Mechanics, fitters and caretakers need both hands free when they work in engine bays, under sinks and behind panels. They need a folding, rechargeable work light that rides in a pocket or on a belt. It opens to any useful angle, stands on a bench, clings to steel and gives both a broad light and a narrow beam from its end. One thumb control is enough. It must stay shut in a pocket, and it lives indoors among dust and dirty hands, at 0 to 40 °C.

The maker moulds and assembles small plastic goods. Its moulds may have one side core at most, and assembly is by hand with screwdrivers and simple nests.

| Need | Target or limit |
|---|---|
| Volume | 100,000 a year |
| Works cost | €9 at most |
| Folded size | 200 × 75 × 40 mm at most |
| Mass | 250 g at most |
| Reach | outer 120 mm of the light head passes a 20 mm gap |
| Aiming | from folded to in line with the handle; 6 or more held angles; holds at least twice the moment of the head's weight |
| Opening | 2 to 8 N at the tip of the folded head |
| Standing | on a level bench, at every head angle |
| Knocks | 50 N on the head's tip, any direction, without damage |
| Running time | 2 h or more on full broad light |
| Head surface | 60 °C at most in air of 25 °C |
| Hold on thick steel | 30 N or more, pulled straight off |
| Belt or pocket edge | up to 4 mm thick; opened by a thumb force of 12 N at most |
| Charging | any 5 V USB-C source, within 8 h; rounded plug bodies up to 12.35 × 6.5 mm |

## Design

**Fitting a long lamp into 200 mm**

I start with the energy, because it sets the largest lump. A bought LED strip, 126 mm long, runs at 2.8 W, and its driver loses about 0.45 W. From one 3.7 V lithium cell that is 0.88 A, so two hours take 1.76 Ah. A 14500 cell holds about 0.8 Ah and is out. A protected 18650 holds 2.6 Ah and measures 18.6 × 69 mm. With walls of only 1.5 mm it would be 21.6 mm thick, too much for the 20 mm gap, so the cell goes in the handle and the head carries only light.

The handle then stacks up from the bench: a 12 mm foot, 2.8 mm of squeezed foam and the cell, which ends at 83.8 mm. A 51.2 mm control board ends at 156.2, the pivot sits at 168.5 and the crown at 176.7. The head reaches 158 mm from the pivot. As a rigid stick the lamp would be 326.5 mm long, so the head folds down the front of the handle.

A plain hinge on the head's centre line would put the pivot 9 mm in front of the grip, on ears that stick out. I crank the knuckle instead. The bar's centre line runs 14.75 mm from the pivot, which lets the pivot sit inside the handle's outline. The folded head lies along the handle's front with its tip against the grip, and the open one stands over the handle.

For the case I weigh zinc casting against plastic. The grip is about 105 mm round. At 1.5 mm thick and 165 mm long, zinc makes 26 cm³, or 174 g. With the 48 g cell that is 222 g before bar, foot and magnet, so the 250 g limit rules it out. I choose ABS at 2.2 mm, in two halves that part lengthwise. Halves also let me close the hinge bearings at their outer ends, which a one-piece tube could not. The grooves in the grip leave 1.1 mm of wall, so two ribs run along the cell behind them.

**A hinge that holds its angle and passes four wires**

The knuckle has two 7 mm trunnions in blind bearings. I size them for the 50 N knock at the tip. Sideways, that is 50 × 158 = 7,900 N mm. The bearing lands are 17.3 mm apart, so each takes 457 N on 7 × 4.1 mm, or 16 MPa, which ABS can carry. The trunnion itself sees about 51 MPa at its root, too much for ABS, so the knuckle is glass-filled nylon. A 3 × 18 mm steel pin lines up both trunnions and stiffens them.

Friction alone would hold the head but give no definite positions. A bought metal detent hinge would, but the €9 limit speaks against it and it leaves no way for the wires. I mould eight notches into the knuckle's rim, 25.7° apart, and press an acetal pawl into them with a coil spring. The first notch lies just past shut and pulls the head home; the last holds it at 179°. Two greased 7 × 1 mm O-rings, squeezed 20%, add friction and take out rattle. The wires make one slack turn round the pin, which opens and closes as the head folds.

In line, the knuckle's heel lands on the floor of the slot. At 18.3 mm from the pivot, 7,900 N mm becomes 432 N, so each shell has a web under that floor.

The hinge gives only about 1 N at the tip, too little in a pocket. A stud on the head's back therefore snaps between two jaws on the foot. Each jaw is a blade 1 mm thick that bends 0.8 mm at 11.6 mm from its root: 3 × 1 × 0.8 / (2 × 11.6²) = 0.9% strain, which PC-ABS recovers from.

**The slim head**

The strip's heat, about 2 W, has to leave through a stick 11 × 13 mm in section. Plastic would keep it in. Aluminium can be cast with its ends in one piece or extruded and given moulded ends. At this price I extrude: one profile carries the strip's bed, the lens slots, a hollow for the torch wires and the flutes, and needs only sawing and cross drilling at both ends. Black anodising helps it radiate. Between the end pieces the head has 48 × 114 = 5,500 mm² of surface; at 14 W/m²K, 2 W raises it 26 K. If the lens passes no heat, 38 × 114 = 4,300 mm² is left and the rise is 33 K.

A clear extruded lens slides in, 0.75 mm clear of the phosphor, and is trapped by the end pieces. Knuckle and tip cap are each split in halves, closed round the bar by one cross screw. Their seams gape by half a degree toward the bar, so that the screw clamps it before the halves meet there. The cap also holds a 1 W torch LED and its optic.

**Standing, clinging and hanging**

With the head level, I put the centre of mass about 22 mm in front of the handle's axis. A foot that ended with the handle's front, at 16.5 mm, would tip. Ballast 12 mm behind the axis would take 170 × 5.5 / 28.5 = 33 g just to balance, and more for any margin. A toe reaching 38.5 mm does it for a few grams and gives room for a 20 × 3 mm magnet. The magnet lies in a drawn steel cup that turns its flux down to the bench. Two lugs on the toe guard the folded tip. The foot is PC-ABS, cored from below, and a blade of the core forms the undersides of the jaws' hooks, so the mould needs no slide.

The clip is a lever of glass-filled nylon on a 2 mm pin. A coil spring above the pin presses its nose on the grip with 4.8 N. The clip's cover, of the same nylon, is welded on and carries the thumb tab. Pressed 20 mm above the pin, a shorter tab would take 13 N, rising to 17 N at full opening, and a spring soft enough for 12 N would leave only about 3.4 N at the nose. I keep the grip and let the tab reach higher, so that the thumb presses 30 mm above the pin: 17 × 20 / 30 = 11.3 N at full opening, for about 1 mm more folded depth.

**Closing it up**

At 100,000 a year, moulding suits all the plastic pieces except the extruded lens. Button and port flap are pressed in silicone. Cell, magnet, O-rings, pins, screws and LEDs are bought in standard sizes.

The head is built first: strip, lens and torch on the bar, then caps, knuckle halves with pin and wires, screws and rings. Button, flap and board go on the front panel, the board with its wires already soldered on. The far shell then takes pawl, panel, cell, head and wire sleeve. A wall of the pawl's guide keeps the pawl in until the head arrives. The near shell closes over them and two screws go in from the far side. The foot follows from below, and the clip last, on its pin.

**Against the brief**

Met by the sizes:
- Folded size: about 177 × 68 × 36 mm.
- Reach: the head is 18 × 18 mm at its largest, with the catch's stud, over more than 130 mm.
- Travel and held angles: 180.5°, with eight angles.
- Edge thickness: the clip's nose lifts 5 mm.
- Plug room: 13 × 7 mm with the head swung open. Folded, it covers the port and the button.
- Side cores: one each for the shells and the clip, none elsewhere.
- Mass: I rate the lamp at 220 g; the parts add up to about 170 g.

To be tested, with my estimates:
- Holding: 0.15 to 0.2 N m against 0.03 from the head's weight. Grease on the pawl would cut it to about 0.12.
- Opening: about 5 N.
- Standing: about 16 mm inside the toe with the head level.
- Knocks: designed for 50 N. Against the open stop, one shell alone would yield in the grip from about 55 N, a thin margin; both are meant to share the load. If the grip yields at 50 N after all, the ribs behind it must grow.
- Running time: about 2.8 h.
- Head surface: 51 to 58 °C with the head open. Lit while folded, its back faces the grip; without those 13 mm the same sums give 61 to 75 °C, a miss. The driver must dim the strip when the head is shut, by a switch that isn't in the model yet.
- Hold on steel: 80 N or more with the cup's rim within 0.2 mm of the steel.
- Charging: 2.6 Ah at 0.55 A is 4.7 h, plus the taper at the end; a basic 0.5 A source makes it 5.2 h.
- Dust and 0 to 40 °C: flap, button, wire sleeve and lapped seam are there against dust, and the cell has a thermistor. Neither need is shown to be met without a dust test and runs at both temperatures.
- Thumb force: 8.7 N, rising to 11.3 N at full opening. That leaves only 0.7 N for the spring's tolerance, so the spring must be held closer than that 6% or made softer, and the force measured on the first clips.

Not costed: the €9 at 100,000 a year. The extruded bar, moulded detent, standard bought parts and slide-free foot mould serve it, but parts, tools and hand assembly must be priced before release.

Some weak spots remain. The catch's lead-in takes 0.95 mm of side play, while the hinge allows up to 2.3 mm at the tip, so the head may need a nudge to latch, or come open in a pocket. The jaws' mouth must widen or the bearings' play shrink. Only its screws locate the board. The shell, knuckle and foot moulds have steep shut-offs that will need care.

design.py (build123d, millimetres) builds the pieces and their assembly, and ends with product, the parts list, where each made piece names the folder of its shop programs. Its other words: bodies: what moves as one, the first standing still; joins: how the copies of a body hold; joints: a tree, each at 0 in the pose drawn; holds_by: the pair that keeps a setting, or hand, or load; stops: copies that meet at the end of a range; followers: pushed along until they touch; springs: their two ends; cables: drawn only; order: each copy with the way it comes from, and how far; show: about six seconds of the product at work; flexes: a piece that bends as the hinge; limbs: a latch, tab or flap that bends as part of its piece; yearly: how many are made in a year; spec: the ratings, loads, sizes and flows of such a product. Part 1 of 2:

FILE: design.py
"""Folding rechargeable work light: a COB bar on a detent hinge, a sprung pocket clip and a magnetic foot."""
from functools import cache
from math import cos, degrees, radians, sin, sqrt, tan

from build123d import *


DRAFT, RIB_DRAFT, SHUT_OFF, WALL, RIB, PLAY = 1, 0.6, 3, 2.2, 1, 0.1
SCREW_D, PILOT_D, CLEAR_D, COUNTERBORE_D, BOSS_D, SUNK_BOSS_D = 2, 1.6, 2.2, 4.4, 4.4, 6.8
GATE_ROOM = 0.7  # pockets in the shells take the gate vestiges of pawl and panel

# Handle: x toward the clip, z from the floor. Halves are drawn on the near side.
SEAT_Z, FLARE_Z, FLARE = 12, 23.5, 1.2
GRIP, GRIP_FLAT, FRONT, BARREL, HEAD = 16.5, 5, -14.5, 16.3, 17.2
TURNED = [(21, 5), (21, 87.5), (14.5, 95.3), (13.5, 113), (13.5, 119.5), (BARREL, 124), (BARREL, 152), (HEAD, 160), (HEAD, 182)]
BLENDS = {2: 3, 3: 60, 6: 20, 7: 20}  # corner of TURNED: radius
CROWN, CROWN_FLAT, CROWN_SLOPE = [(22, 166), (0.5, 176.7), (-13.3, 176.7), (-19, 171.8)], 8, 13
SIDE = [(-GRIP, 0.5), (GRIP + 2 * FLARE, 0.5), (GRIP, FLARE_Z), (GRIP, 100), (22, 105), *CROWN,
        (-19, 165), (FRONT, 157), (FRONT, 100), (-GRIP, 98)]
EAR_ROUNDS = [(SIDE[-5], 3), (SIDE[-4], 8), (SIDE[-3], 3)]  # corner, radius
ROOM = [(WALL - GRIP, 0.5), (GRIP + 2 * FLARE - WALL, 0.5), (GRIP - WALL, FLARE_Z), (GRIP - WALL, 100), (20, 105), (20, 164.5),
        (4, 172.5), (FRONT + WALL, 172.5), (FRONT + WALL, 100), (WALL - GRIP, 98)]
CHEEK = [(-21, -11.4), (-4, -13.8)]
CHEEK_FACETS = [((FRONT, -12.3, 117), (0.36, -0.87, -0.32)), ((FRONT, 0, 101), (-1, -0.1, -1))]  # point, normal
RAMP, RAMP_HALF = [(9, 88), (17.5, 88), (12.5, 114), (9, 114)], 4.5
GROOVES, GROOVE_Z, GROOVE_PITCH, GROOVE_R, GROOVE_DEPTH = 6, 35.5, 9, 1.6, 1.1
RECESS_FLOORS, RECESS_Z, RECESS_PITCH, RECESS_HIGH, RECESS_FROM, RECESS_TO = (15.6, 15.6, 16.2), 133.6, 12.4, 4.8, 43, 145
LIP, LIP_HIGH, LIP_FROM, SHELL_SEAT = 1, 1.2, 25, 2  # lapped seam
FOOT_SCREW_Y, FOOT_PILOT = 13.8, 8.6
CELL_D, CELL_LONG, PAD_D, PAD_THICK, PAD_FITTED = 18.6, 69, 16, 4, 2.8  # protected 18650
CELL_Z = SEAT_Z + PAD_FITTED
CRADLE_D, CELL_RIBS, BOARD_RIBS, PANEL_LUGS, WEB = 19.2, (31, 68), (121, 138.5), (124, 151), 1.3
SPINE_X, SPINE_TO = 11, 91  # two ribs along the cell stiffen the grooved grip

# Hinge
PIVOT_X, PIVOT_Z, HUB_R, SLOT_HALF, SLOT_BACK, HEEL, NECK_R = -11, 168.5, 7.5, 9.3, 10.5, 2.5, 2
NOTCHES, NOTCH_PITCH, NOTCH_R, NOTCH_DEPTH = 8, 25.7, 1.6, 0.5  # the first notch lies just past shut
OPEN, OPEN_NOTCH = 127.5, 5
TRUNNION_D, TRUNNION_END, HUB_HALF, BEARING_R, END_PLAY = 7, 10.7, 5, 5.4, 0.2
EAR_FROM, BEARING_FLOOR, HUB_PIN_D, HUB_PIN_LONG = 158, 11, 3, 18
RING_CORD, RING_SEAT_D, RING_ROOM = 1, 8.6, 1.6  # O-rings 7 x 1, greased, squeezed 20%: with the pawl about 0.2 N m
# The lamp wires make one slack turn in the hub, which opens and closes as the bar folds, and leave by a slit in its rim
COIL_R, COIL_ROOM_R, COIL_ROOM_HALF, SLIT_HALF, SLIT_ENDS, NECK_WAY = 3.9, 5.7, 3.2, 1.2, (65, -68), (0.6, 3)
SLEEVE_D, SLEEVE_BORE, SLEEVE_LONG, SLEEVE_GRIP = 4, 2, 3, 0.3  # seals the wires in the shelf under the hub
SLEEVE_X, SHELF_Z, SHELF_THICK = -10, 158.7, 1.5
# Pawl: places are measured from the pivot, along its way
DETENT_ANGLE, NOSE_R, PAWL, PAWL_SHOULDER, PAWL_END, GUIDE_FROM, DETENT_SCREW = 40, 1.5, (5.6, 9.6), 10.5, 20.2, 9.1, 25.2
SPRING_D, SPRING_WIRE, SPRING_AT, SPRING_FITTED, SPRING_FREE = 3, 0.45, 11.6, 10, 13
NOSE_AT, SPRING_SEAT = HUB_R - NOTCH_DEPTH + NOSE_R, SPRING_AT + SPRING_FITTED

# Catch: a stud on the cap's back snaps between two jaws of the foot. Outlines are (depth behind the grip's front, y)
NECK_Y, HOOK_Y, CATCH_OVERLAP, JAW_THICK, JAW_DEEP = 0.95, 1, 0.8, 1, 3.1  # it lets go at about 5 N on the tip
BARB_Y = HOOK_Y + CATCH_OVERLAP
JAW_Y = BARB_Y + PLAY
STUD = [(-0.5, 0), (-0.5, NECK_Y), (0.75, NECK_Y), (1.6, BARB_Y), (2.5, 0.75), (2.5, 0)]
JAW = [(0.1, JAW_Y + JAW_THICK), (0.1, 1.7), (0.7, HOOK_Y), (1.6, JAW_Y), (JAW_DEEP, JAW_Y), (JAW_DEEP, JAW_Y + JAW_THICK)]
STUD_Z, STUD_HIGH, HOOK_Z, JAW_TOP, JAW_DRAFT, JAW_SWING, CATCH_HALF, CATCH_DEEP = 17.6, 2.4, 17, 19.4, 0.5, 4.3, 4, 4.8
CATCH_TOP, JAW_STOP, JAW_STOP_Z = STUD_Z + STUD_HIGH + 0.8, JAW_DEEP + 0.4, 14

# Bar: from the pivot, z toward the tip and x toward the light.
BAR_X, BAR_DEEP, BAR_WIDE, BAR_FROM, BAR_TO, BAR_WALL = 14.75, 11, 13, 12, 149.5, 1.2
BAR_BACK, BAR_FRONT = BAR_X - BAR_DEEP / 2, BAR_X + BAR_DEEP / 2
BED_X, COB_LONG, COB_WIDE, COB_THICK, PHOSPHOR_LONG, PHOSPHOR_WIDE, PHOSPHOR_HIGH = 18.9, 126, 6, 1, 108, 3.6, 0.45
LENS_TOP, LENS_HALF, LENS_WALL, LENS_PLAY, LENS_END_PLAY = 21.9, 5.1, 0.8, 0.2, 0.4
LENS_FOOT, HOOK_THICK, HOOK_REACH, KERB_HIGH, HOLLOW_TOP, LEADS_TOP = 17.1, 0.7, 0.8, 0.5, 15.9, 21
FLUTE_PITCH, FLUTE_R, FLUTE_DEPTH = 2.1, 0.6, 0.45
FLUTE_Y = BAR_WIDE / 2 + FLUTE_R - FLUTE_DEPTH
CROSS_X, ROOT_SCREW, TIP_SCREW, CROSS_HOLE, HEAD_SEAT = 13.5, 17.5, 145, 4.7, 7.4
SEAM_RELIEF = 0.5  # degrees: the seams gape toward the mouths, so that the screws always clamp the bar
CAP_DEEP, CAP_HALF, CAP_R, CAP_BEVEL, ROOT_MOUTH, TIP_MOUTH, TIP = 15.5, 9, 1.8, 2.3, 27, 141, 158
CAP_BACK, CAP_FRONT = BAR_X - CAP_DEEP / 2, BAR_X + CAP_DEEP / 2
SHUT = degrees((PIVOT_X - CAP_BACK + GRIP) / (TIP - CAP_R))  # where the cap meets the grip
KNUCKLE = [(CAP_BACK, ROOT_MOUTH), (CAP_BACK, -HEEL), (18.3, -HEEL), (18.6, 1.4), (CAP_FRONT, 6.8), (CAP_FRONT, ROOT_MOUTH)]
KNUCKLE_ROOM = [(9.4, 13), (9.4, -0.7), (16.5, -0.7), (16.8, 2), (LEADS_TOP, 7.7), (LEADS_TOP, 13)]
KNUCKLE_TAPER = ((8, -CAP_HALF, 5.7), (-0.06, -1, -0.08))  # point, normal
TORCH_D, TORCH_THICK, OPTIC_D, OPTIC_HOLE, TIP_WALL = 12, 1.2, 9, 9.6, 1.9

# Front panel and board: outlines are (y, z)
PANEL_FACE, PANEL_THICK, FLANGE_THICK = -14.8, 2.5, 1
PANEL = [(0, 105), (3.5, 105.3), (8.3, 116), (8.3, 156.2), (0, 156.5)]
PANEL_BACK, FLANGE, PANEL_GATE_Z = PANEL_FACE + PANEL_THICK, (-9.5, 9.5, 121, 154), 130.5
BROW = [(PANEL_FACE, 146), (-16.1, 155.3), (PANEL_FACE, 156.1)]
BUTTON_Z, BUTTON_D, BUTTON_TRAVEL, BUTTON_PRELOAD = 138.5, 12.4, 0.3, 0.25
PORT_Z, PORT, ANCHOR_Z, ANCHOR_D = 122, (7, 13), 112.8, 2  # room for a USB-C plug's body
WINDOW_Z, WINDOW = 148.6, (7, 2)
FLAP_Z, FLAP, FLAP_THICK, FLAP_SUNK, PLUG_WALL, PLUG_GRIP = 120, (10, 20), 1.2, 0.7, 1.3, 0.3
BOARD_X, BOARD_THICK, BOARD_Z, BOARD = -4.4, 1.2, 130.6, (18, 51.2)
BOARD_SCREWS, BOARD_TOP, SWITCH_HIGH, SOCKET_HIGH = (108, 153.2), BOARD_X - BOARD_THICK, 5, 6.5
LAMP_PADS = [(7.2, 154.4), (7.2, 152), (-7.2, 154.4), (-7.2, 152)]  # strip +, strip -, torch +, torch
CELL_PADS = [(6.8, 107), (-4.4, 107), (-6.8, 107)]  # plus, minus, thermistor

# Foot: outlines are (x, y) of its far half
FOOT_HALF, TOE, TOE_HALF, RAIL_Y, LUG_X, FOOT_WALL = GRIP + FLARE, -38.5, 9.5, 13.8, -28.7, 1.8
DECK_Z, RAIL_Z, LUG_Z, SOLE_EDGE, TOE_R, HEEL_R = 6, 7.8, 13.5, 0.8, 2, 3
SEAT = [(-GRIP, 6.7), (-5.5, FOOT_HALF), (5.5, FOOT_HALF), (FOOT_HALF, 5.5)]
SHOULDER = (TOE + FOOT_HALF - TOE_HALF, FOOT_HALF)
WELL, LANYARD = [(-33.3, 5), (-29.5, 8.9), (-17, 8.9)], (-18, -15.5)
CUP_X, CUP_D, CUP_TAIL, CUP_SHEET, CUP_R, MAGNET_D, MAGNET_THICK, MAGNET_SUNK = -24.7, 25, 12, 0.8, 1.6, 20, 3, 0.3
CUP_HIGH = MAGNET_SUNK + MAGNET_THICK + CUP_SHEET
CUP_SCREW_Y, CUP_PILOT, CUP_REST_X = 7, 6.3, -4.5  # two screws and a rib hold the cup's tail
WIRE_X, WIRE_D, WIRE_LONG = -18.3, 1.2, 20

# Clip: a lever on a pin. Side outlines are (x, z), faces are (y, z)
CLIP_X, CLIP_Z, CLIP, CLIP_R, CLIP_WALL, CLIP_GAP, CLIP_OPEN = 20.7, 144.3, (18, 30.5), 3, 1.6, 0.6, 5.5
BLADE_OUT = [(CLIP_X, 133), (CLIP_X, 129), (20.2, 90.5), (22, 84.8)]
BLADE_IN = [(21.6, 83.8), (20.6, 83.8), (GRIP, 89.5), (GRIP, 90.3), (17.3, 91), (18.2, 129), (18.2, 133)]
BLADE_FACE = [(6.5, 83.5), (8.7, 134)]
BLOCK_Z, BLOCK, BLOCK_THICK, BLOCK_LEAN, BLOCK_WALL = 146.5, (17, 24.5), 3.4, 6, 1.8
COVER_THICK, TAB = 1.8, [(6, 10), (5, 28.5)]  # the thumb presses 30 above the pin
WELD_BITE, WELD_DEEP, TONGUE_DEEP, TONGUE_THICK = 0.3, 1.1, 1.5, 0.8  # the block's draft leaves 0.2 to 0.25 of the bite
CLIP_PIN, CLIP_PIN_D, CLIP_PIN_LONG, CLIP_PIN_Y, EYE_R, EYE_HALF = (18.8, 143), 2, 16, -7.5, 3, 4.2
CLIP_SLOT, CLIP_SLOT_Z = (2 * (EYE_HALF + END_PLAY), 18), 147.8  # for the eye and the spring
# The spring stands under the cover, above the pin: 4.8 N at the nose, 8.7 N at the tab
CLIP_SPRING_UP, CLIP_SPRING_D, CLIP_SPRING_WIRE, CLIP_SPRING_FITTED, CLIP_SPRING_FREE, SPIGOT_D = 5.6, 7, 0.9, 7.7, 10.9, 4.8

ON = (Align.CENTER, Align.CENTER, Align.MIN)
CUT, KEEP = Mode.SUBTRACT, Mode.INTERSECT


def drafted(sketch, depth, angle=DRAFT, mode=Mode.ADD):
    """Extrudes a sketch; a positive angle leans its sides in."""
    base = Plane(sketch.faces()[0])
    with BuildPart() as block:
        extrude(sketch, depth)
        if angle:
            draft([f for f in block.faces() if abs(f.normal_at().dot(base.z_dir)) < 0.5], base, angle)
    add(block.part, mode=mode)


def prism(points, depth, angle=DRAFT, plane=Plane.XZ, mode=Mode.ADD, grow=0, rounds=()):
    """A drafted polygon, by default from the seam toward the near side."""
    with BuildSketch(plane) as outline:
        Polygon(*points, align=None)
        for corner, radius in rounds:
            fillet(vertices().sort_by_distance((*corner, 0))[0], radius)
        if grow:
            offset(amount=grow, kind=Kind.INTERSECTION)
    drafted(outline.sketch, depth, angle, mode)


def pad(size, z, radius, plane, depth, angle=0, mode=Mode.ADD, grow=0):
    """A rounded rectangle on the centre line, at height z."""
    with BuildSketch(plane) as outline:
        with Locations((0, z)):
            RectangleRounded(size[0] + 2 * grow, size[1] + 2 * grow, radius + grow)
    drafted(outline.sketch, depth, angle, mode)


def post(at, d, start, end, angle=RIB_DRAFT, plane=Plane.XZ, mode=Mode.ADD):
    """A boss or hole of diameter d at start; a positive angle widens it toward end."""
    with Locations(plane.location * Pos(*at, start)):
        if angle:
            Cone(d / 2, d / 2 + (end - start) * tan(radians(angle)), end - start, align=ON, mode=mode)
        else:
            Cylinder(d / 2, end - start, align=ON, mode=mode)


def oblong(d, start, end, angle=0, mode=Mode.ADD):
    """The magnet cup's outline, d wide at start; a positive angle leans its sides in."""
    with BuildSketch(Plane.XY.offset(start)) as outline:
        with Locations((CUP_X + CUP_TAIL / 2, 0)):
            SlotCenterToCenter(CUP_TAIL, d)
    drafted(outline.sketch, end - start, angle, mode)


def rib(points, start=0):
    """Takes a rib out of a shell's room, from start to the wall."""
    prism(points, 18 - start, -RIB_DRAFT, Plane.XZ.offset(start), CUT)


def rectangle(x0, x1, y0, y1):
    return [(x0, y0), (x1, y0), (x1, y1), (x0, y1)]


def about_y(half):
    return half + [(-x, y) for x, y in half[::-1] if x]


def about_x(half):
    return half + [(x, -y) for x, y in half[::-1] if y]


def forward(x):
    """The plane at x that looks toward the front."""
    return Plane((x, 0, 0), x_dir=(0, -1, 0), z_dir=(-1, 0, 0))


def backward(x):
    return Plane.YZ.offset(x)


def on_detent(along, across=0):
    c, s = cos(radians(DETENT_ANGLE)), sin(radians(DETENT_ANGLE))
    return PIVOT_X + along * c + across * s, PIVOT_Z - along * s + across * c


def on_guide(*sides):
    return [on_detent(along, across) for along, across in rectangle(*sides)]


def relieved_seam(z, way):
    """The seam's plane, which leaves the middle at z and gapes toward the mouth."""
    return Plane((0, 0, z), z_dir=(0, -1, -way * tan(radians(SEAM_RELIEF))))


PIVOT = (PIVOT_X, PIVOT_Z)
KNUCKLE_SEAM, CAP_SEAM = relieved_seam(BAR_FROM - 3, 1), relieved_seam(TIP - 1, -1)
DETENT = Pos(PIVOT_X, 0, PIVOT_Z) * Rot(0, 90 + DETENT_ANGLE, 0)
COVER = Plane((CLIP_X + BLOCK_THICK, 0, BLOCK_Z), x_dir=(0, 1, 0), z_dir=(cos(radians(BLOCK_LEAN)), 0, -sin(radians(BLOCK_LEAN))))
SHELL_SCREWS = [(2, 103), on_detent(DETENT_SCREW)]  # the foot ties the shells' lower ends


# ---------------------------------------------------------------- handle
@cache
def handle_form(inset=0):
    """Half of the handle as a solid: its outside, or with an inset the room in it."""
    with BuildPart() as cheek:
        prism([*CHEEK, (-4, 6), (-21, 6)], 86, 0, Plane.XY.offset(96), grow=-inset)
        for point, normal in CHEEK_FACETS:
            split(bisect_by=Plane(point, z_dir=normal).offset(-inset), keep=Keep.BOTTOM)
    with BuildPart() as form:
        with BuildSketch(Plane.XZ):
            Polygon((-5, 5), *TURNED, (-5, 182), align=None)
            for corner, radius in BLENDS.items():
                fillet(vertices().sort_by_distance((*TURNED[corner], 0))[0], radius)
            if inset:
                offset(amount=-inset, kind=Kind.INTERSECTION)
            split(bisect_by=Plane.YZ)
        revolve(axis=Axis.Z)
        # Eight-sided grip, flared toward the foot
        for z, grow in ((2 * SEAT_Z - FLARE_Z, 2 * FLARE), (FLARE_Z, 0), (100, 0), (110, 6), (183, 6)):
            half, point = GRIP + grow - inset, GRIP + GRIP_FLAT + (grow - inset) * sqrt(2)
            with BuildSketch(Plane.XY.offset(z)):
                Polygon(*about_y([(point - half, -half), (point, 0), (point - half, half)]), align=None)
        loft(ruled=True, mode=KEEP)
        if not inset:  # three finger recesses
            with BuildSketch(Plane.XZ.rotated((0, 0, -RECESS_TO))):
                for k, floor in enumerate(RECESS_FLOORS):
                    with Locations((floor, RECESS_Z + k * RECESS_PITCH)):
                        Polygon(*about_x([(0, RECESS_HIGH / 2), (2, RECESS_HIGH / 2 + 1.1)]), align=None)
            revolve(axis=Axis.Z, revolution_arc=RECESS_TO - RECESS_FROM, mode=CUT)
        add(cheek.part)
        prism([(x - inset, z) for x, z in RAMP], RAMP_HALF - inset)
        if inset:
            prism(ROOM, 19, mode=KEEP, grow=WALL - inset)
        else:
            prism(SIDE, 19, mode=KEEP, rounds=EAR_ROUNDS)
        prism([*CROWN, (-35, 158), (-35, -10), (35, -10), (35, 159.5)], 19, CROWN_SLOPE, mode=KEEP,
              grow=CROWN_FLAT * tan(radians(CROWN_SLOPE)) - inset)
    return form.part


def seam_face(inset, play=0):
    """The handle's section on the seam, as far as the lip runs."""
    low = LIP_FROM - play
    with BuildSketch(Plane.XZ) as section:
        add(Plane.XZ.to_local_coords(handle_form(inset).faces().sort_by(Axis.Y)[-1]))
        Polygon((-20, low), (20, low), (20, 162 + play), (0, 162 + play), (0, 97 + play), (-20, 97 + play), align=None, mode=KEEP)
    return section.sketch

@cache
def shell_room(far):
    """All that is hollow in a shell: room, hinge slot and panel opening, less ribs and bosses"""
    with BuildPart() as room:
        add(handle_form(WALL))
        if far:  # rebate for the near shell's lip
            extrude(seam_face(WALL - LIP - PLAY, PLAY), LIP_HIGH + 2 * PLAY, dir=(0, -1, 0))
        prism([(SLOT_BACK, 165), (SLOT_BACK, 185), (-25, 185), (-25, 158), (FRONT, 158), (FRONT, 165)], SLOT_HALF)
        post(PIVOT, 2 * HUB_R + 0.9, 0, SLOT_HALF, -DRAFT)
        for front, start in ((PIVOT_X + HUB_R + PLAY, 0), (PIVOT_X, SLOT_HALF)):  # slot floor, the open stop, and its tie to the ear
            rib(rectangle(front, 20, PIVOT_Z - HEEL - 1.8, PIVOT_Z - HEEL), start)
        (waist_x, waist_z), (stop_x, stop_z) = SHELL_SCREWS
        rib(rectangle(stop_x - WEB / 2, stop_x + WEB / 2, stop_z, PIVOT_Z - HEEL - 1))  # web under the stop
        rib(rectangle(-20, CHEEK[1][0] - 1, EAR_FROM, 180), SLOT_HALF)  # solid ear
        # The pawl's guide: two side walls, the spring's seat, a floor, and a front wall that keeps the pawl until the bar is in
        way, deep = PAWL[0] / 2 + PLAY, PAWL[1] / 2 + PLAY
        for side in (-1, 1):
            rib(on_guide(GUIDE_FROM, SPRING_SEAT + WEB, *sorted((side * way, side * (way + 1.2)))))
        rib(on_guide(SPRING_SEAT, SPRING_SEAT + WEB, -way - 1, way + 1))
        rib(on_guide(GUIDE_FROM, PAWL_SHOULDER - PLAY, -way - 1, way + 1))
        rib(on_guide(GUIDE_FROM + 0.5, SPRING_SEAT + 0.5, -0.6, 0.6), deep)
        prism(on_guide(HUB_R, PAWL_SHOULDER + 1.4, -NOSE_R - 0.3, NOSE_R + 0.3), deep + GATE_ROOM, RIB_DRAFT)  # the nose and its gate
        # A shelf shuts the hinge off from the board
        rib([(FRONT + 1, SHELF_Z - SHELF_THICK / 2), (-4, SHELF_Z - SHELF_THICK / 2), (-5.8, SHELF_Z + SHELF_THICK / 2),
             (FRONT + 1, SHELF_Z + SHELF_THICK / 2)])
        post((SLEEVE_X, 0), SLEEVE_D - SLEEVE_GRIP, SHELF_Z - 1, SHELF_Z + 1, 0, Plane.XY)
        # Window for the catch; its back wall stops a jaw that the stud meets off centre
        rib(rectangle(-GRIP - 1, JAW_STOP - GRIP + WEB, JAW_STOP_Z, CATCH_TOP + WEB))
        prism(rectangle(-GRIP - 1, JAW_STOP - GRIP, 5, CATCH_TOP), CATCH_HALF)
        for z in CELL_RIBS:
            rib(rectangle(-20, 20, z, z + RIB), 4)
        for x in (-SPINE_X, SPINE_X):
            rib(rectangle(x - WEB / 2, x + WEB / 2, LIP_FROM, SPINE_TO), 0.5)
        post((0, 0), CRADLE_D, CELL_Z, CELL_Z + CELL_LONG, 0, Plane.XY)
        split(bisect_by=Plane.XZ)
        cell_stop = CELL_Z + CELL_LONG + 0.05
        rib(rectangle(-20, 20, cell_stop, cell_stop + WEB), 6)
        rib(rectangle(waist_x - WEB / 2, waist_x + WEB / 2, cell_stop + 1, waist_z), 6.5)
        for z in BOARD_RIBS:
            rib(rectangle(BOARD_X + 2 * PLAY, 3, z - RIB / 2, z + RIB / 2), 6.5)
        rib(rectangle(-BOSS_D / 2, BOSS_D / 2, 5, SEAT_Z + FOOT_PILOT + 1.2), FOOT_SCREW_Y - BOSS_D / 2)
        post(PIVOT, 2 * BEARING_R, HUB_HALF + END_PLAY, 17, mode=CUT)
        post(PIVOT, 2 * BEARING_R, SLOT_HALF - 0.7, SLOT_HALF + 0.3, 40, mode=CUT)
        for at in SHELL_SCREWS:
            post(at, SUNK_BOSS_D if far else BOSS_D, 0, 18, mode=CUT)
        prism(about_y(PANEL), 4, 0, forward(PANEL_BACK + 0.5), grow=PLAY)
        prism(rectangle(*FLANGE), FLANGE_THICK + 0.5 + PLAY, 0, forward(PANEL_BACK + 0.5), grow=PLAY)
        prism(rectangle(PANEL_BACK - FLANGE_THICK - PLAY, PANEL_BACK + 0.5, PANEL_GATE_Z - 2.5, PANEL_GATE_Z + 2.5),
              FLANGE[1] + PLAY + GATE_ROOM, 0)  # the panel's gate
        for z in PANEL_LUGS:
            rib(rectangle(PANEL_BACK + PLAY, PANEL_BACK + PLAY + WEB, z - 1.5, z + 1.5), FLANGE[1] - 1.5)
    return room.part


def shell_half(far):
    """What both shells share."""
    with BuildPart() as shell:
        add(handle_form())
        split(bisect_by=Plane.XY.offset(SEAT_Z))
        add(shell_room(far), mode=CUT)
        for turn in (-45, -135):  # grip grooves
            with Locations(Rot(0, 0, turn)):
                with Locations(*[((GRIP + GRIP_FLAT) / sqrt(2) + GROOVE_R - GROOVE_DEPTH, 0, GROOVE_Z + k * GROOVE_PITCH)
                                 for k in range(GROOVES)]):
                    Cylinder(GROOVE_R, 26, rotation=(90, 0, 0), mode=CUT)
        # Bearing, and the friction ring's seat with its lead-in
        post(PIVOT, TRUNNION_D + 0.3, HUB_HALF, BEARING_FLOOR, -RIB_DRAFT, mode=CUT)
        post(PIVOT, RING_SEAT_D, HUB_HALF, HUB_HALF + RING_ROOM, 0, mode=CUT)
        post(PIVOT, TRUNNION_D + 2 * RING_CORD, HUB_HALF + END_PLAY, HUB_HALF + 1, -35, mode=CUT)
        post((0, -FOOT_SCREW_Y), PILOT_D, SEAT_Z, SEAT_Z + FOOT_PILOT, -RIB_DRAFT, Plane.XY, CUT)
        # The clip's eye, and the seat and spigot of its spring
        with BuildSketch(Plane.XZ) as eye:
            with Locations(CLIP_PIN):
                Circle(EYE_R)
                Rectangle(CLIP_PIN[0] - BARREL + 1, 2 * EYE_R, align=(Align.MAX, Align.CENTER))
        drafted(eye.sketch, EYE_HALF)
        post(CLIP_PIN, CLIP_PIN_D + 0.2, 0, EYE_HALF, 0, mode=CUT)
        with BuildPart():
            post((0, CLIP_SPRING_UP), CLIP_SPRING_D, -CLIP_SPRING_FITTED - 1.2, -CLIP_SPRING_FITTED, 0, COVER)
            post((0, CLIP_SPRING_UP), SPIGOT_D, -CLIP_SPRING_FITTED, 1.5 - CLIP_SPRING_FITTED, -10, COVER)
            split(bisect_by=Plane.XZ)
    return shell.part


def make_near_shell():
    with BuildPart() as shell:
        add(shell_half(far=False))
        extrude(seam_face(WALL - LIP) - seam_face(WALL), LIP_HIGH, dir=(0, 1, 0))
        for at in SHELL_SCREWS:
            post(at, PILOT_D, 0, 11, -RIB_DRAFT, mode=CUT)
    return shell.part


def make_far_shell():
    with BuildPart() as shell:
        add(shell_half(far=True))
        for at in SHELL_SCREWS:
            post(at, CLEAR_D, 0, SHELL_SEAT, 0, mode=CUT)
            post(at, COUNTERBORE_D, SHELL_SEAT, 18, mode=CUT)
    return mirror(shell.part, Plane.XZ)


# ---------------------------------------------------------------- bar
def bar_socket(start, end, mode=CUT):
    prism(rectangle(BAR_BACK - 0.2, BAR_FRONT + 0.2, start, end), BAR_WIDE / 2, RIB_DRAFT, mode=mode)


def socket_keys(start, end):
    """Two beads that the screw draws into the bar's outer flutes, so that it cannot rock"""
    for x in (CROSS_X - FLUTE_PITCH, CROSS_X + FLUTE_PITCH):
        post((x, -FLUTE_Y), 2 * FLUTE_R, start, end, 0, Plane.XY)


def closed_by_screw(half, z, near):
    """The far half's boss enters the bar; the screw clamps both halves on the bar's flanks."""
    with BuildPart() as piece:
        add(half)
        if near:
            post((CROSS_X, z), CLEAR_D, 0, CAP_HALF, 0, mode=CUT)
            post((CROSS_X, z), COUNTERBORE_D, HEAD_SEAT, CAP_HALF + 1, 5, mode=CUT)
        else:
            post((CROSS_X, z), CROSS_HOLE - 0.5, 0, BAR_WIDE / 2 + 0.5)
            post((CROSS_X, z), PILOT_D, 0, 7.3, 0, mode=CUT)
    return piece.part if near else mirror(piece.part, Plane.XZ)


@cache
def knuckle_half():
    with BuildPart() as half:
        prism(KNUCKLE, CAP_HALF)
        side = half.faces().sort_by(Axis.Y)[0]
        fillet(side.edges().filter_by(Axis.Z), CAP_R)
        fillet(half.faces().sort_by(Axis.Z)[-1].edges().sort_by(Axis.Y)[:-1], 0.8)
        with BuildSketch(Plane.XZ) as hub:  # blended into the socket's back
            Circle(HUB_R)
            Polygon((0, -HEEL), (CAP_BACK + 2.5, -HEEL), (CAP_BACK + 2.5, 14), (CAP_BACK, 8.5), (CAP_BACK, 0), (0, 0), align=None)
            fillet(vertices().sort_by_distance((CAP_BACK, HEEL, 0))[0], NECK_R)
        drafted(hub.sketch, CAP_HALF)
        split(bisect_by=Plane(KNUCKLE_TAPER[0], z_dir=KNUCKLE_TAPER[1]), keep=Keep.BOTTOM)
        for k in range(NOTCHES):
            turn, r = radians(OPEN + (k - OPEN_NOTCH) * NOTCH_PITCH - 180 - DETENT_ANGLE), HUB_R - NOTCH_DEPTH + NOTCH_R
            post((r * cos(turn), r * sin(turn)), 2 * NOTCH_R, 0, CAP_HALF, DRAFT, mode=CUT)
        # Pocket for the shell's bearing and the friction ring, round a trunnion; one steel pin lines up both trunnions
        post((0, 0), 2 * BEARING_R + 0.6, HUB_HALF, CAP_HALF + 1, DRAFT, mode=CUT)
        post((0, 0), TRUNNION_D, HUB_HALF, TRUNNION_END, -RIB_DRAFT)
        post((0, 0), HUB_PIN_D, 0, HUB_PIN_LONG / 2 + PLAY, 0, mode=CUT)
        bar_socket(BAR_FROM - 0.5, ROOT_MOUTH + 1)
        # The wires' way from the bar through the neck and the hub
        prism(KNUCKLE_ROOM, 6.3, mode=CUT)
        prism(rectangle(BED_X, LEADS_TOP, BAR_FROM, BAR_FROM + 8), COB_WIDE / 2, mode=CUT)
        prism(rectangle(0, 11, *NECK_WAY), COIL_ROOM_HALF, mode=CUT)
        post((0, 0), 2 * COIL_ROOM_R, 0, COIL_ROOM_HALF, -DRAFT, mode=CUT)
        first, last = [(9 * cos(radians(turn)), 9 * sin(radians(turn))) for turn in SLIT_ENDS]
        prism([(0, 0), first, (-9, 9), (-9, -9), last], SLIT_HALF, 20, mode=CUT)
        socket_keys(BAR_FROM + 1.5, ROOT_MOUTH - 0.5)
        split(bisect_by=KNUCKLE_SEAM)
    return half.part


@cache
def cap_half():
    with BuildPart() as half:
        with BuildSketch(Plane.XZ) as outline:
            Polygon(*rectangle(CAP_BACK, CAP_FRONT, TIP_MOUTH, TIP), align=None)
            fillet(vertices().group_by(Axis.Y)[-1], CAP_R + 0.4)
        drafted(outline.sketch, CAP_HALF)
        fillet(half.faces().sort_by(Axis.Y)[0].edges().sort_by(Axis.Z)[1:], CAP_R)
        mouth = half.faces().sort_by(Axis.Z)[0]
        fillet(mouth.edges().sort_by(Axis.Y)[:-1], 0.8)
        split(bisect_by=Plane((0, -CAP_HALF, TIP - CAP_BEVEL), z_dir=(0, 1, -1)))
        bar_socket(TIP_MOUTH - 1, BAR_TO + 1)
        # Room and window for the torch
        prism(rectangle(BAR_X - TORCH_D / 2 - 0.2, BAR_X + TORCH_D / 2 + 0.2, BAR_TO - 0.4, TIP - TIP_WALL), BAR_WIDE / 2 + PLAY,
              RIB_DRAFT, mode=CUT)
        post((BAR_X, 0), OPTIC_HOLE, TIP - 3, TIP, 0, Plane.XY, CUT)
        socket_keys(TIP_MOUTH + 0.5, BAR_TO - 0.6)
        prism([(CAP_BACK - deep, -y) for deep, y in STUD[::-1]], STUD_HIGH, 0, Plane.XY.offset(PIVOT_Z - STUD_Z - STUD_HIGH))
        split(bisect_by=CAP_SEAM)
    return half.part


def make_near_knuckle():
    return closed_by_screw(knuckle_half(), ROOT_SCREW, near=True)


def make_far_knuckle():
    return closed_by_screw(knuckle_half(), ROOT_SCREW, near=False)


def make_detent_pawl():
    """z runs along its way, from the pivot. Its nose lies across both halves of the hub, and its bore holds the spring."""
    shoulder = Plane.XY.offset(PAWL_SHOULDER)
    with BuildPart() as pawl:
        prism(about_y([(NOSE_R, NOSE_AT - NOSE_R), (NOSE_R + PLAY, PAWL_SHOULDER)]), PAWL[1], 0, Plane.XZ.offset(-PAWL[1] / 2),
              rounds=[((side * NOSE_R, NOSE_AT - NOSE_R), NOSE_R - 0.05) for side in (-1, 1)])
        pad(PAWL, 0, 0.8, shoulder.reverse(), PAWL_SHOULDER, DRAFT, KEEP)
        pad(PAWL, 0, 0.8, shoulder, PAWL_END - PAWL_SHOULDER, RIB_DRAFT)
        post((0, 0), SPRING_D + 0.3, SPRING_AT, PAWL_END, plane=Plane.XY, mode=CUT)
    return pawl.part


def make_near_cap():
    return closed_by_screw(cap_half(), TIP_SCREW, near=True)


def make_far_cap():
    return closed_by_screw(cap_half(), TIP_SCREW, near=False)


def make_bar():
    floor, ledge, kerb = LENS_FOOT - LENS_PLAY, LENS_FOOT + HOOK_THICK + LENS_PLAY, BED_X + KERB_HIGH
    bed, rail, lip = COB_WIDE / 2 + 0.2, LENS_HALF - LENS_WALL - LENS_PLAY, LENS_HALF + LENS_PLAY
    with BuildPart() as bar:
        with BuildSketch(Plane.XY.offset(BAR_FROM)):
            with Locations((BAR_X, 0)):
                RectangleRounded(BAR_DEEP, BAR_WIDE, 0.7)
            with Locations(((BAR_BACK + BAR_WALL + HOLLOW_TOP) / 2, 0)):  # hollow for the torch wires
                RectangleRounded(HOLLOW_TOP - BAR_BACK - BAR_WALL, BAR_WIDE - 3, 0.5, mode=CUT)
            # Two kerbs place the strip and keep its adhesive out of the slots, where the lens hooks under them
            Polygon(*about_x([(BED_X, bed), (kerb, bed), (kerb, rail), (ledge, rail), (ledge, rail - HOOK_REACH),
                              (floor, rail - HOOK_REACH), (floor, lip), (CAP_FRONT, lip)]), align=None, mode=CUT)
            with Locations((CROSS_X, 0)), GridLocations(FLUTE_PITCH, 2 * FLUTE_Y, 3, 2):
                Circle(FLUTE_R, mode=CUT)
        extrude(amount=BAR_TO - BAR_FROM)
        for z in (ROOT_SCREW, TIP_SCREW):
            post((CROSS_X, z), CROSS_HOLE, -BAR_WIDE, 0, 0, mode=CUT)
            post((CROSS_X, z), CLEAR_D, 0, BAR_WIDE, 0, mode=CUT)
    return bar.part


def make_lens():
    """Slides into the bar's slots, 0.75 clear of the phosphor; knuckle and cap trap its ends."""
    inside, hook = LENS_HALF - LENS_WALL, LENS_FOOT + HOOK_THICK
    with BuildPart() as lens:
        with BuildSketch(Plane.XY.offset(ROOT_MOUTH + LENS_END_PLAY)):
            Polygon(*about_x([(LENS_TOP, LENS_HALF), (LENS_FOOT, LENS_HALF), (LENS_FOOT, inside - HOOK_REACH), (hook, inside - HOOK_REACH),
                              (hook, inside), (LENS_TOP - LENS_WALL, inside)]), align=None)
            fillet(vertices().group_by(Axis.X)[-2], 1)
            fillet(vertices().group_by(Axis.X)[-1], 1 + LENS_WALL)
        extrude(amount=TIP_MOUTH - ROOT_MOUTH - 2 * LENS_END_PLAY)
    return lens.part


def make_cob_strip():
    with BuildPart() as strip:
        prism(rectangle(BED_X, BED_X + COB_THICK, -COB_WIDE / 2, COB_WIDE / 2), COB_LONG, 0, Plane.XY.offset(BAR_FROM + 1))
    return strip.part


def make_cob_phosphor():
    with BuildPart() as phosphor:
        with BuildSketch(Plane.XY.offset(ROOT_MOUTH + 1)):
            with BuildLine():
                arc = SagittaArc((BED_X + COB_THICK, PHOSPHOR_WIDE / 2), (BED_X + COB_THICK, -PHOSPHOR_WIDE / 2), PHOSPHOR_HIGH)
                Line(arc @ 1, arc @ 0)
            make_face()
        extrude(amount=PHOSPHOR_LONG)
    return phosphor.part


def make_torch_led():
    # Its leads pass through the board to pads on the front; they are drawn as far as its back
    with BuildPart() as led:
        Cylinder(TORCH_D / 2, TORCH_THICK, align=ON)
        Box(3.5, 3.5, TORCH_THICK + 0.6, align=ON)
        Cylinder(1.4, TORCH_THICK + 2, align=ON)
        fillet(led.edges().sort_by(Axis.Z)[-1], 1.2)
    return led.part


def make_torch_optic():
    flange = TIP - TIP_WALL - 3 * PLAY - BAR_TO - TORCH_THICK
    with BuildPart() as optic:
        with BuildSketch(Plane.XZ):
            Polygon((0, 2.3), (2.6, 2.3), (2.6, 0), (3.3, 0), (5.2, flange - 1), (5.7, flange - 1), (5.7, flange),
                    (OPTIC_D / 2, flange), (OPTIC_D / 2, flange + 1.4), (0, flange + 1.4), align=None)
        revolve(axis=Axis.Z)
    return optic.part


# ---------------------------------------------------------------- front
def make_front_panel():
    with BuildPart() as panel:
        prism(about_y(PANEL), PANEL_THICK, 0, forward(PANEL_BACK))
        prism(rectangle(*FLANGE), FLANGE_THICK, 0, forward(PANEL_BACK))
        prism(BROW, 16, 0, Plane.XZ.offset(-8))
        for z in BOARD_SCREWS:
            post((0, z), BOSS_D, -BOARD_TOP, -PANEL_BACK, plane=forward(0))
            post((0, z), PILOT_D, -BOARD_TOP, 0.8 - PANEL_BACK, 0, forward(0), CUT)
        post((0, BUTTON_Z), BUTTON_D + 0.4, 0, 5, 0, forward(PANEL_BACK), CUT)
        post((0, ANCHOR_Z), ANCHOR_D, 0, 5, 0, forward(PANEL_BACK), CUT)
        pad(PORT, PORT_Z, 2, forward(PANEL_BACK), 5, mode=CUT)
        pad(WINDOW, WINDOW_Z, 0.8, forward(PANEL_BACK), 5, mode=CUT)
        pad(FLAP, FLAP_Z, 2.5, forward(PANEL_FACE + FLAP_SUNK), 2, mode=CUT, grow=0.2)
    return panel.part


def make_indicator_window():
    with BuildPart() as window:
        pad(WINDOW, WINDOW_Z, 0.8, forward(PANEL_BACK), PANEL_THICK + 0.3, grow=-PLAY)
        pad(WINDOW, WINDOW_Z, 0.8, backward(PANEL_BACK), 1.2, grow=0.8)
    return window.part


def make_button():
    """z points out of the panel, from its back. The thin dome holds the stem on the switch with under 1 N."""
    r, stem = BUTTON_D / 2, PANEL_BACK - BOARD_TOP + SWITCH_HIGH - BUTTON_PRELOAD
    with BuildPart() as button:
        with BuildSketch(Plane.XZ):
            with BuildLine():
                Polyline((0, 3.7), (0, stem), (2, stem), (2, 2.7), (r - 1, 2.1), (r - 1, -0.9), (r + 1.3, -0.9),
                         (r + 1.3, 0), (r, 0), (r, 2.7))
                TangentArc((0, 3.7), (r, 2.7), tangent=(1, 0))
            make_face()
        revolve(axis=Axis.Z)
    return button.part

def make_port_flap():
    seat = PANEL_FACE + FLAP_SUNK
    with BuildPart() as flap:
        pad(FLAP, FLAP_Z, 2.5, forward(seat), FLAP_THICK)
        # A hollow plug, squeezed in the port; its end springs out behind the panel
        pad(PORT, PORT_Z, 2, backward(seat), 2.4, grow=PLUG_GRIP)
        pad(PORT, PORT_Z, 2, backward(seat), 2.4, mode=CUT, grow=PLUG_GRIP - PLUG_WALL)
        pad((6, 1.5), FLAP_Z + FLAP[1] / 2 - 1, 0.6, forward(seat), FLAP_THICK + 0.3)  # nail grip
        post((0, ANCHOR_Z), ANCHOR_D, seat, PANEL_BACK, 0, Plane.YZ)
        post((0, ANCHOR_Z), ANCHOR_D + 1, PANEL_BACK, PANEL_BACK + 1.6, -22, Plane.YZ)
    return flap.part


def make_control_board():
    """x runs up the handle, from the board's middle."""
    with BuildPart() as board:
        with BuildSketch():
            RectangleRounded(BOARD[1], BOARD[0], 1)
            with Locations(*[(z - BOARD_Z, 0) for z in BOARD_SCREWS]):
                Circle(CLEAR_D / 2, mode=CUT)
        extrude(amount=BOARD_THICK)
    return board.part


def make_switch_body():
    with BuildPart() as body:
        Box(6, 6, 3.5, align=ON)
        post((0, 0), 3.6, 2.5 - BUTTON_TRAVEL, 3.5, 0, Plane.XY, CUT)
    return body.part


def make_switch_plunger():
    with BuildPart() as plunger:
        post((0, 0), 3.5, 2.5, SWITCH_HIGH, 0, Plane.XY)
    return plunger.part


def make_usb_socket():
    with BuildPart() as socket:
        with BuildSketch():
            SlotOverall(8.94, 3.16)
        extrude(amount=SOCKET_HIGH)
        with BuildSketch(Plane.XY.offset(1)):
            SlotOverall(8.34, 2.56)  # USB-C mouth
        extrude(amount=SOCKET_HIGH, mode=CUT)
        Box(6.7, 0.7, SOCKET_HIGH - 1, align=ON)
    return socket.part


# ---------------------------------------------------------------- foot
@cache
def foot_hollow():
    """The foot is cored from below"""
    floor = Plane.XY.offset(-1)
    with BuildPart() as hollow:
        prism(about_x([(-33, 14.5), SHOULDER, *SEAT[2:]]), CUP_HIGH + 1, plane=floor, grow=-FOOT_WALL)
        prism(about_x(SEAT), SEAT_Z - FOOT_WALL + 1, plane=floor, grow=-FOOT_WALL)
        # A wall round the cup; down to its top reach a rib under its tail, its screw bosses and the wall of the catch's niche
        with BuildSketch(floor) as wall:
            with Locations((CUP_X + CUP_TAIL / 2, 0)):
                SlotCenterToCenter(CUP_TAIL, CUP_D + 2.6)
                SlotCenterToCenter(CUP_TAIL, CUP_D + 0.4, mode=CUT)
        drafted(wall.sketch, SEAT_Z, -RIB_DRAFT, CUT)
        for sides in ((CUP_REST_X - WEB, CUP_REST_X, -11, 11), (-GRIP, CATCH_DEEP - GRIP + WEB, -CUP_SCREW_Y, CUP_SCREW_Y)):
            prism(rectangle(*sides), SEAT_Z, -RIB_DRAFT, Plane.XY.offset(CUP_HIGH), CUT)
        for y in (-CUP_SCREW_Y, CUP_SCREW_Y):
            post((CUP_X + CUP_TAIL, y), BOSS_D + 0.4, CUP_HIGH, SEAT_Z, plane=Plane.XY, mode=CUT)
            post((CUP_X + CUP_TAIL, y), PILOT_D, 0, CUP_HIGH + CUP_PILOT, 0, Plane.XY)
        for y in (-FOOT_SCREW_Y, FOOT_SCREW_Y):
            post((0, y), SUNK_BOSS_D, 0, SEAT_Z, plane=Plane.XY, mode=CUT)
            post((0, y), COUNTERBORE_D + 0.3, -1, SEAT_Z - SHELL_SEAT, -RIB_DRAFT, Plane.XY)
            post((0, y), CLEAR_D, 0, SEAT_Z, 0, Plane.XY)
        oblong(CUP_D + 0.4, -1, CUP_HIGH, RIB_DRAFT)
        groove = rectangle(WIRE_X - WIRE_D / 2, WIRE_X + WIRE_D / 2, -WIRE_LONG / 2 - 0.2, WIRE_LONG / 2 + 0.2)
        prism(groove, WIRE_D + PLAY, 0, Plane.XY.offset(CUP_HIGH), grow=PLAY)
        post(LANYARD, 2.3, -1, RAIL_Z, -RIB_DRAFT, Plane.XY)
    return hollow.part


def hook_window(mode=CUT):
    """The room under the jaws' hooks, open to below, so that each jaw is a plain blade that bends easily"""
    with BuildPart() as window:
        for z in (CUP_HIGH - 1, HOOK_Z):
            lean, half = (HOOK_Z - z) * tan(radians(SHUT_OFF)) + PLAY, JAW_Y + (HOOK_Z - z) * tan(radians(JAW_DRAFT))
            with BuildSketch(Plane.XY.offset(z)):
                Polygon(*rectangle(-GRIP - lean, JAW_DEEP - GRIP + lean, -half, half), align=None)
        loft(ruled=True)
    add(window.part, mode=mode)


def make_foot():
    lean, lug_front = SEAT_Z * tan(radians(DRAFT)), (TOE + RAIL_Y - TOE_HALF, RAIL_Y)
    with BuildPart() as foot:
        for back, high in ((SEAT[1][0], RAIL_Z), (LUG_X, LUG_Z)):  # rails, then lugs
            prism([lug_front, SHOULDER, (back, FOOT_HALF), (back, RAIL_Y)], high, plane=Plane.XY, grow=lean)
        mirror(about=Plane.XZ)
        prism(about_x([(TOE, TOE_HALF), SHOULDER, *SEAT[2:]]), DECK_Z, plane=Plane.XY, grow=lean)
        prism(about_x(SEAT), SEAT_Z, plane=Plane.XY, grow=lean)
        corners = [e for e in foot.edges() if e.bounding_box().min.Z < PLAY < e.center().Z]
        fillet([e for e in corners if e.center().X < LUG_X - 1], TOE_R)
        fillet([e for e in corners if e.center().X > 0], HEEL_R)
        chamfer(foot.faces().sort_by(Axis.Z)[0].edges(), SOLE_EDGE)
        prism([(TOE - 1, DECK_Z - 1.5), (TOE + 3.5, DECK_Z), (TOE + 3.5, DECK_Z + 1), (TOE - 1, DECK_Z + 1)], 2 * RAIL_Y - 1, 0,
              Plane.XZ.offset(0.5 - RAIL_Y), CUT)
        # Spigot inside the shells
        with BuildSketch(Plane.XY.offset(SEAT_Z)):
            Polygon(*about_x(SEAT), align=None)
            offset(amount=-WALL - 0.3, kind=Kind.INTERSECTION)
            offset(amount=-1.2, kind=Kind.INTERSECTION, mode=CUT)
            Rectangle(40, 19, mode=KEEP)
        extrude(amount=1.5)
        add(foot_hollow(), mode=CUT)
        # The catch's jaws stand free in a niche
        prism(rectangle(-GRIP - 1, CATCH_DEEP - GRIP, -CATCH_HALF, CATCH_HALF), SEAT_Z, -DRAFT, Plane.XY.offset(DECK_Z), CUT)
        for side in (-1, 1):
            jaw = [(deep - GRIP, side * y) for deep, y in JAW[::side]]
            prism(jaw, JAW_TOP - DECK_Z, -JAW_DRAFT, Plane((0, 0, JAW_TOP), x_dir=(1, 0, 0), z_dir=(0, 0, -1)))
        hook_window()
        prism(about_x(WELL), DECK_Z - CUP_HIGH, -8, Plane.XY.offset(CUP_HIGH), CUT, grow=-0.3)
    return foot.part


def make_magnet_cup():
    """Oblong: the magnet lies in its front, and its tail is screwed to the foot"""
    with BuildPart() as cup:
        oblong(CUP_D, 0, CUP_HIGH)
        fillet(cup.faces().sort_by(Axis.Z)[-1].edges(), CUP_R + CUP_SHEET)
        offset(amount=-CUP_SHEET, openings=cup.faces().sort_by(Axis.Z)[0])
        for y in (-CUP_SCREW_Y, CUP_SCREW_Y):
            post((CUP_X + CUP_TAIL, y), CLEAR_D, 0, CUP_HIGH, 0, Plane.XY, CUT)
    return cup.part


# ---------------------------------------------------------------- clip
def clip_slot(mode=CUT):
    pad(CLIP_SLOT, CLIP_SLOT_Z, 1, forward(CLIP_PIN[0] + EYE_R), 10, -DRAFT, mode)


def make_clip():
    """Saddle, spring housing and blade in one."""
    pin_x, pin_z = CLIP_PIN
    with BuildPart() as handle:
        add(handle_form())
        mirror(about=Plane.XZ)
    with BuildPart() as blade:
        prism([*BLADE_OUT, *BLADE_IN], 20, 0, Plane.XZ.offset(-10))
        tip_y, tip_z = BLADE_FACE[0]
        prism(about_y(BLADE_FACE), 8, DRAFT, forward(23), KEEP, rounds=[((side * tip_y, tip_z), CLIP_R) for side in (-1, 1)])
    with BuildPart() as clip:
        pad(BLOCK, BLOCK_Z, CLIP_R, backward(CLIP_X), 2 * BLOCK_THICK, DRAFT)
        pad(BLOCK, BLOCK_Z, CLIP_R, backward(CLIP_X), 2 * BLOCK_THICK, -DRAFT, CUT, grow=-BLOCK_WALL)
        split(bisect_by=COVER, keep=Keep.BOTTOM)
        pad(CLIP, CLIP_Z, CLIP_R, forward(CLIP_X), 8, DRAFT)
        pad(CLIP, CLIP_Z, CLIP_R, forward(CLIP_X - CLIP_WALL), 8, -DRAFT, CUT, grow=-CLIP_WALL)
        # Two cheeks beside the handle's eye take the pin, from the far side
        for plane, deep in ((forward(CLIP_X), 8), (backward(CLIP_X), pin_x + EYE_R - CLIP_X)):
            pad((BLOCK[0] - 1, 2 * EYE_R), pin_z, 0.2, plane, deep, DRAFT)
        clip_slot()
        post(CLIP_PIN, CLIP_PIN_D - 0.05, -CLIP[0], -CLIP_PIN_Y, 0, mode=CUT)
        # The saddle clears the handle, and its top meets it when the clip is wide open
        add(Pos(CLIP_GAP, 0, 0) * handle.part, mode=CUT)
        add(handle.part.rotate(Axis((pin_x, 0, pin_z), (0, 1, 0)), CLIP_OPEN), mode=CUT)
        add(blade.part)
    return clip.part


def make_clip_cover():
    """The clip's thumb lever and the seat of its spring. Drawn flat, its tab toward y."""
    inside = Plane.XY.reverse()
    with BuildPart() as cover:
        with BuildSketch():
            RectangleRounded(*BLOCK, CLIP_R)
            Polygon(*about_y(TAB), align=None)
            fillet(vertices().sort_by(Axis.Y)[-4:-2], 1)  # the tab's roots
            fillet(vertices().group_by(Axis.Y)[-1], 2.5)
        extrude(amount=COVER_THICK)
        fillet(cover.faces().sort_by(Axis.Z)[-1].edges(), 0.5)
        pad((7, 3), TAB[1][1] - 2.4, 1.4, Plane.XY.offset(COVER_THICK), 0.6, 20)  # thumb bead
        # Ultrasonic shear joint: the tongue centres the cover, and its band melts into the block's wall
        pad(BLOCK, 0, CLIP_R, inside, WELD_DEEP, grow=WELD_BITE - BLOCK_WALL)
        chamfer(cover.faces().sort_by(Axis.Z)[0].edges(), WELD_BITE + PLAY)
        pad(BLOCK, 0, CLIP_R, inside, TONGUE_DEEP, grow=-BLOCK_WALL - PLAY)
        pad(BLOCK, 0, CLIP_R, inside, TONGUE_DEEP, mode=CUT, grow=-BLOCK_WALL - PLAY - TONGUE_THICK)
        # The spring's spigot
        post((0, CLIP_SPRING_UP), SPIGOT_D, -1.2, 0, 0, Plane.XY)
        post((0, CLIP_SPRING_UP), SPIGOT_D - 2 * RIB, -1.2, 0, 0, Plane.XY, CUT)
    return cover.part


# ---------------------------------------------------------------- plain parts
def make_round(d, long, bore=0):
    with BuildPart() as rod:
        Cylinder(d / 2, long, align=ON)
        if bore:
            Cylinder(bore / 2, long, align=ON, mode=CUT)
    return rod.part


def make_cell_pad():
    return make_round(PAD_D, PAD_THICK)


def make_cross_wire():
    return make_round(WIRE_D, WIRE_LONG)


def make_detent_spring():
    return make_round(SPRING_D, SPRING_FITTED, SPRING_D - 2 * SPRING_WIRE)


def make_clip_spring():
    return make_round(CLIP_SPRING_D, CLIP_SPRING_FITTED, CLIP_SPRING_D - 2 * CLIP_SPRING_WIRE)


def make_screw(long):
    """Pan head, cross recess, for plastics."""
    r = SCREW_D / 2
    with BuildPart() as screw:
        with BuildSketch(Plane.XZ):
            Polygon((0, -long), (0.2, -long), (r, 1.6 - long), (r, 0), (1.9, 0), (1.9, 1.65), (0, 1.65), align=None)
            fillet(vertices().group_by(Axis.Y)[-1].sort_by(Axis.X)[-1], 0.8)
        revolve(axis=Axis.Z)
        with BuildSketch(Plane.XY.offset(0.7)):
            Rectangle(2, 0.5)
            Rectangle(0.5, 2)
        extrude(amount=1, mode=CUT)
    return screw.part


BAR = Pos(PIVOT_X, 0, PIVOT_Z) * Rot(0, OPEN - 180, 0)
CLIP_SPRING = COVER.location * Pos(0, CLIP_SPRING_UP, -CLIP_SPRING_FITTED)
HEAD_NEAR, HEAD_FAR, HEAD_DOWN, HEAD_BACK = Rot(90, 0, 0), Rot(-90, 0, 0), Rot(180, 0, 0), Rot(0, 90, 0)


def on_board(z, x=BOARD_TOP):
    return Plane((x, 0, z), x_dir=(0, 0, 1), z_dir=(-1, 0, 0)).location


if __name__ == "__main__":
    screw = make_screw(10)
    ring = Torus(TRUNNION_D / 2 + RING_CORD / 2, RING_CORD / 2)
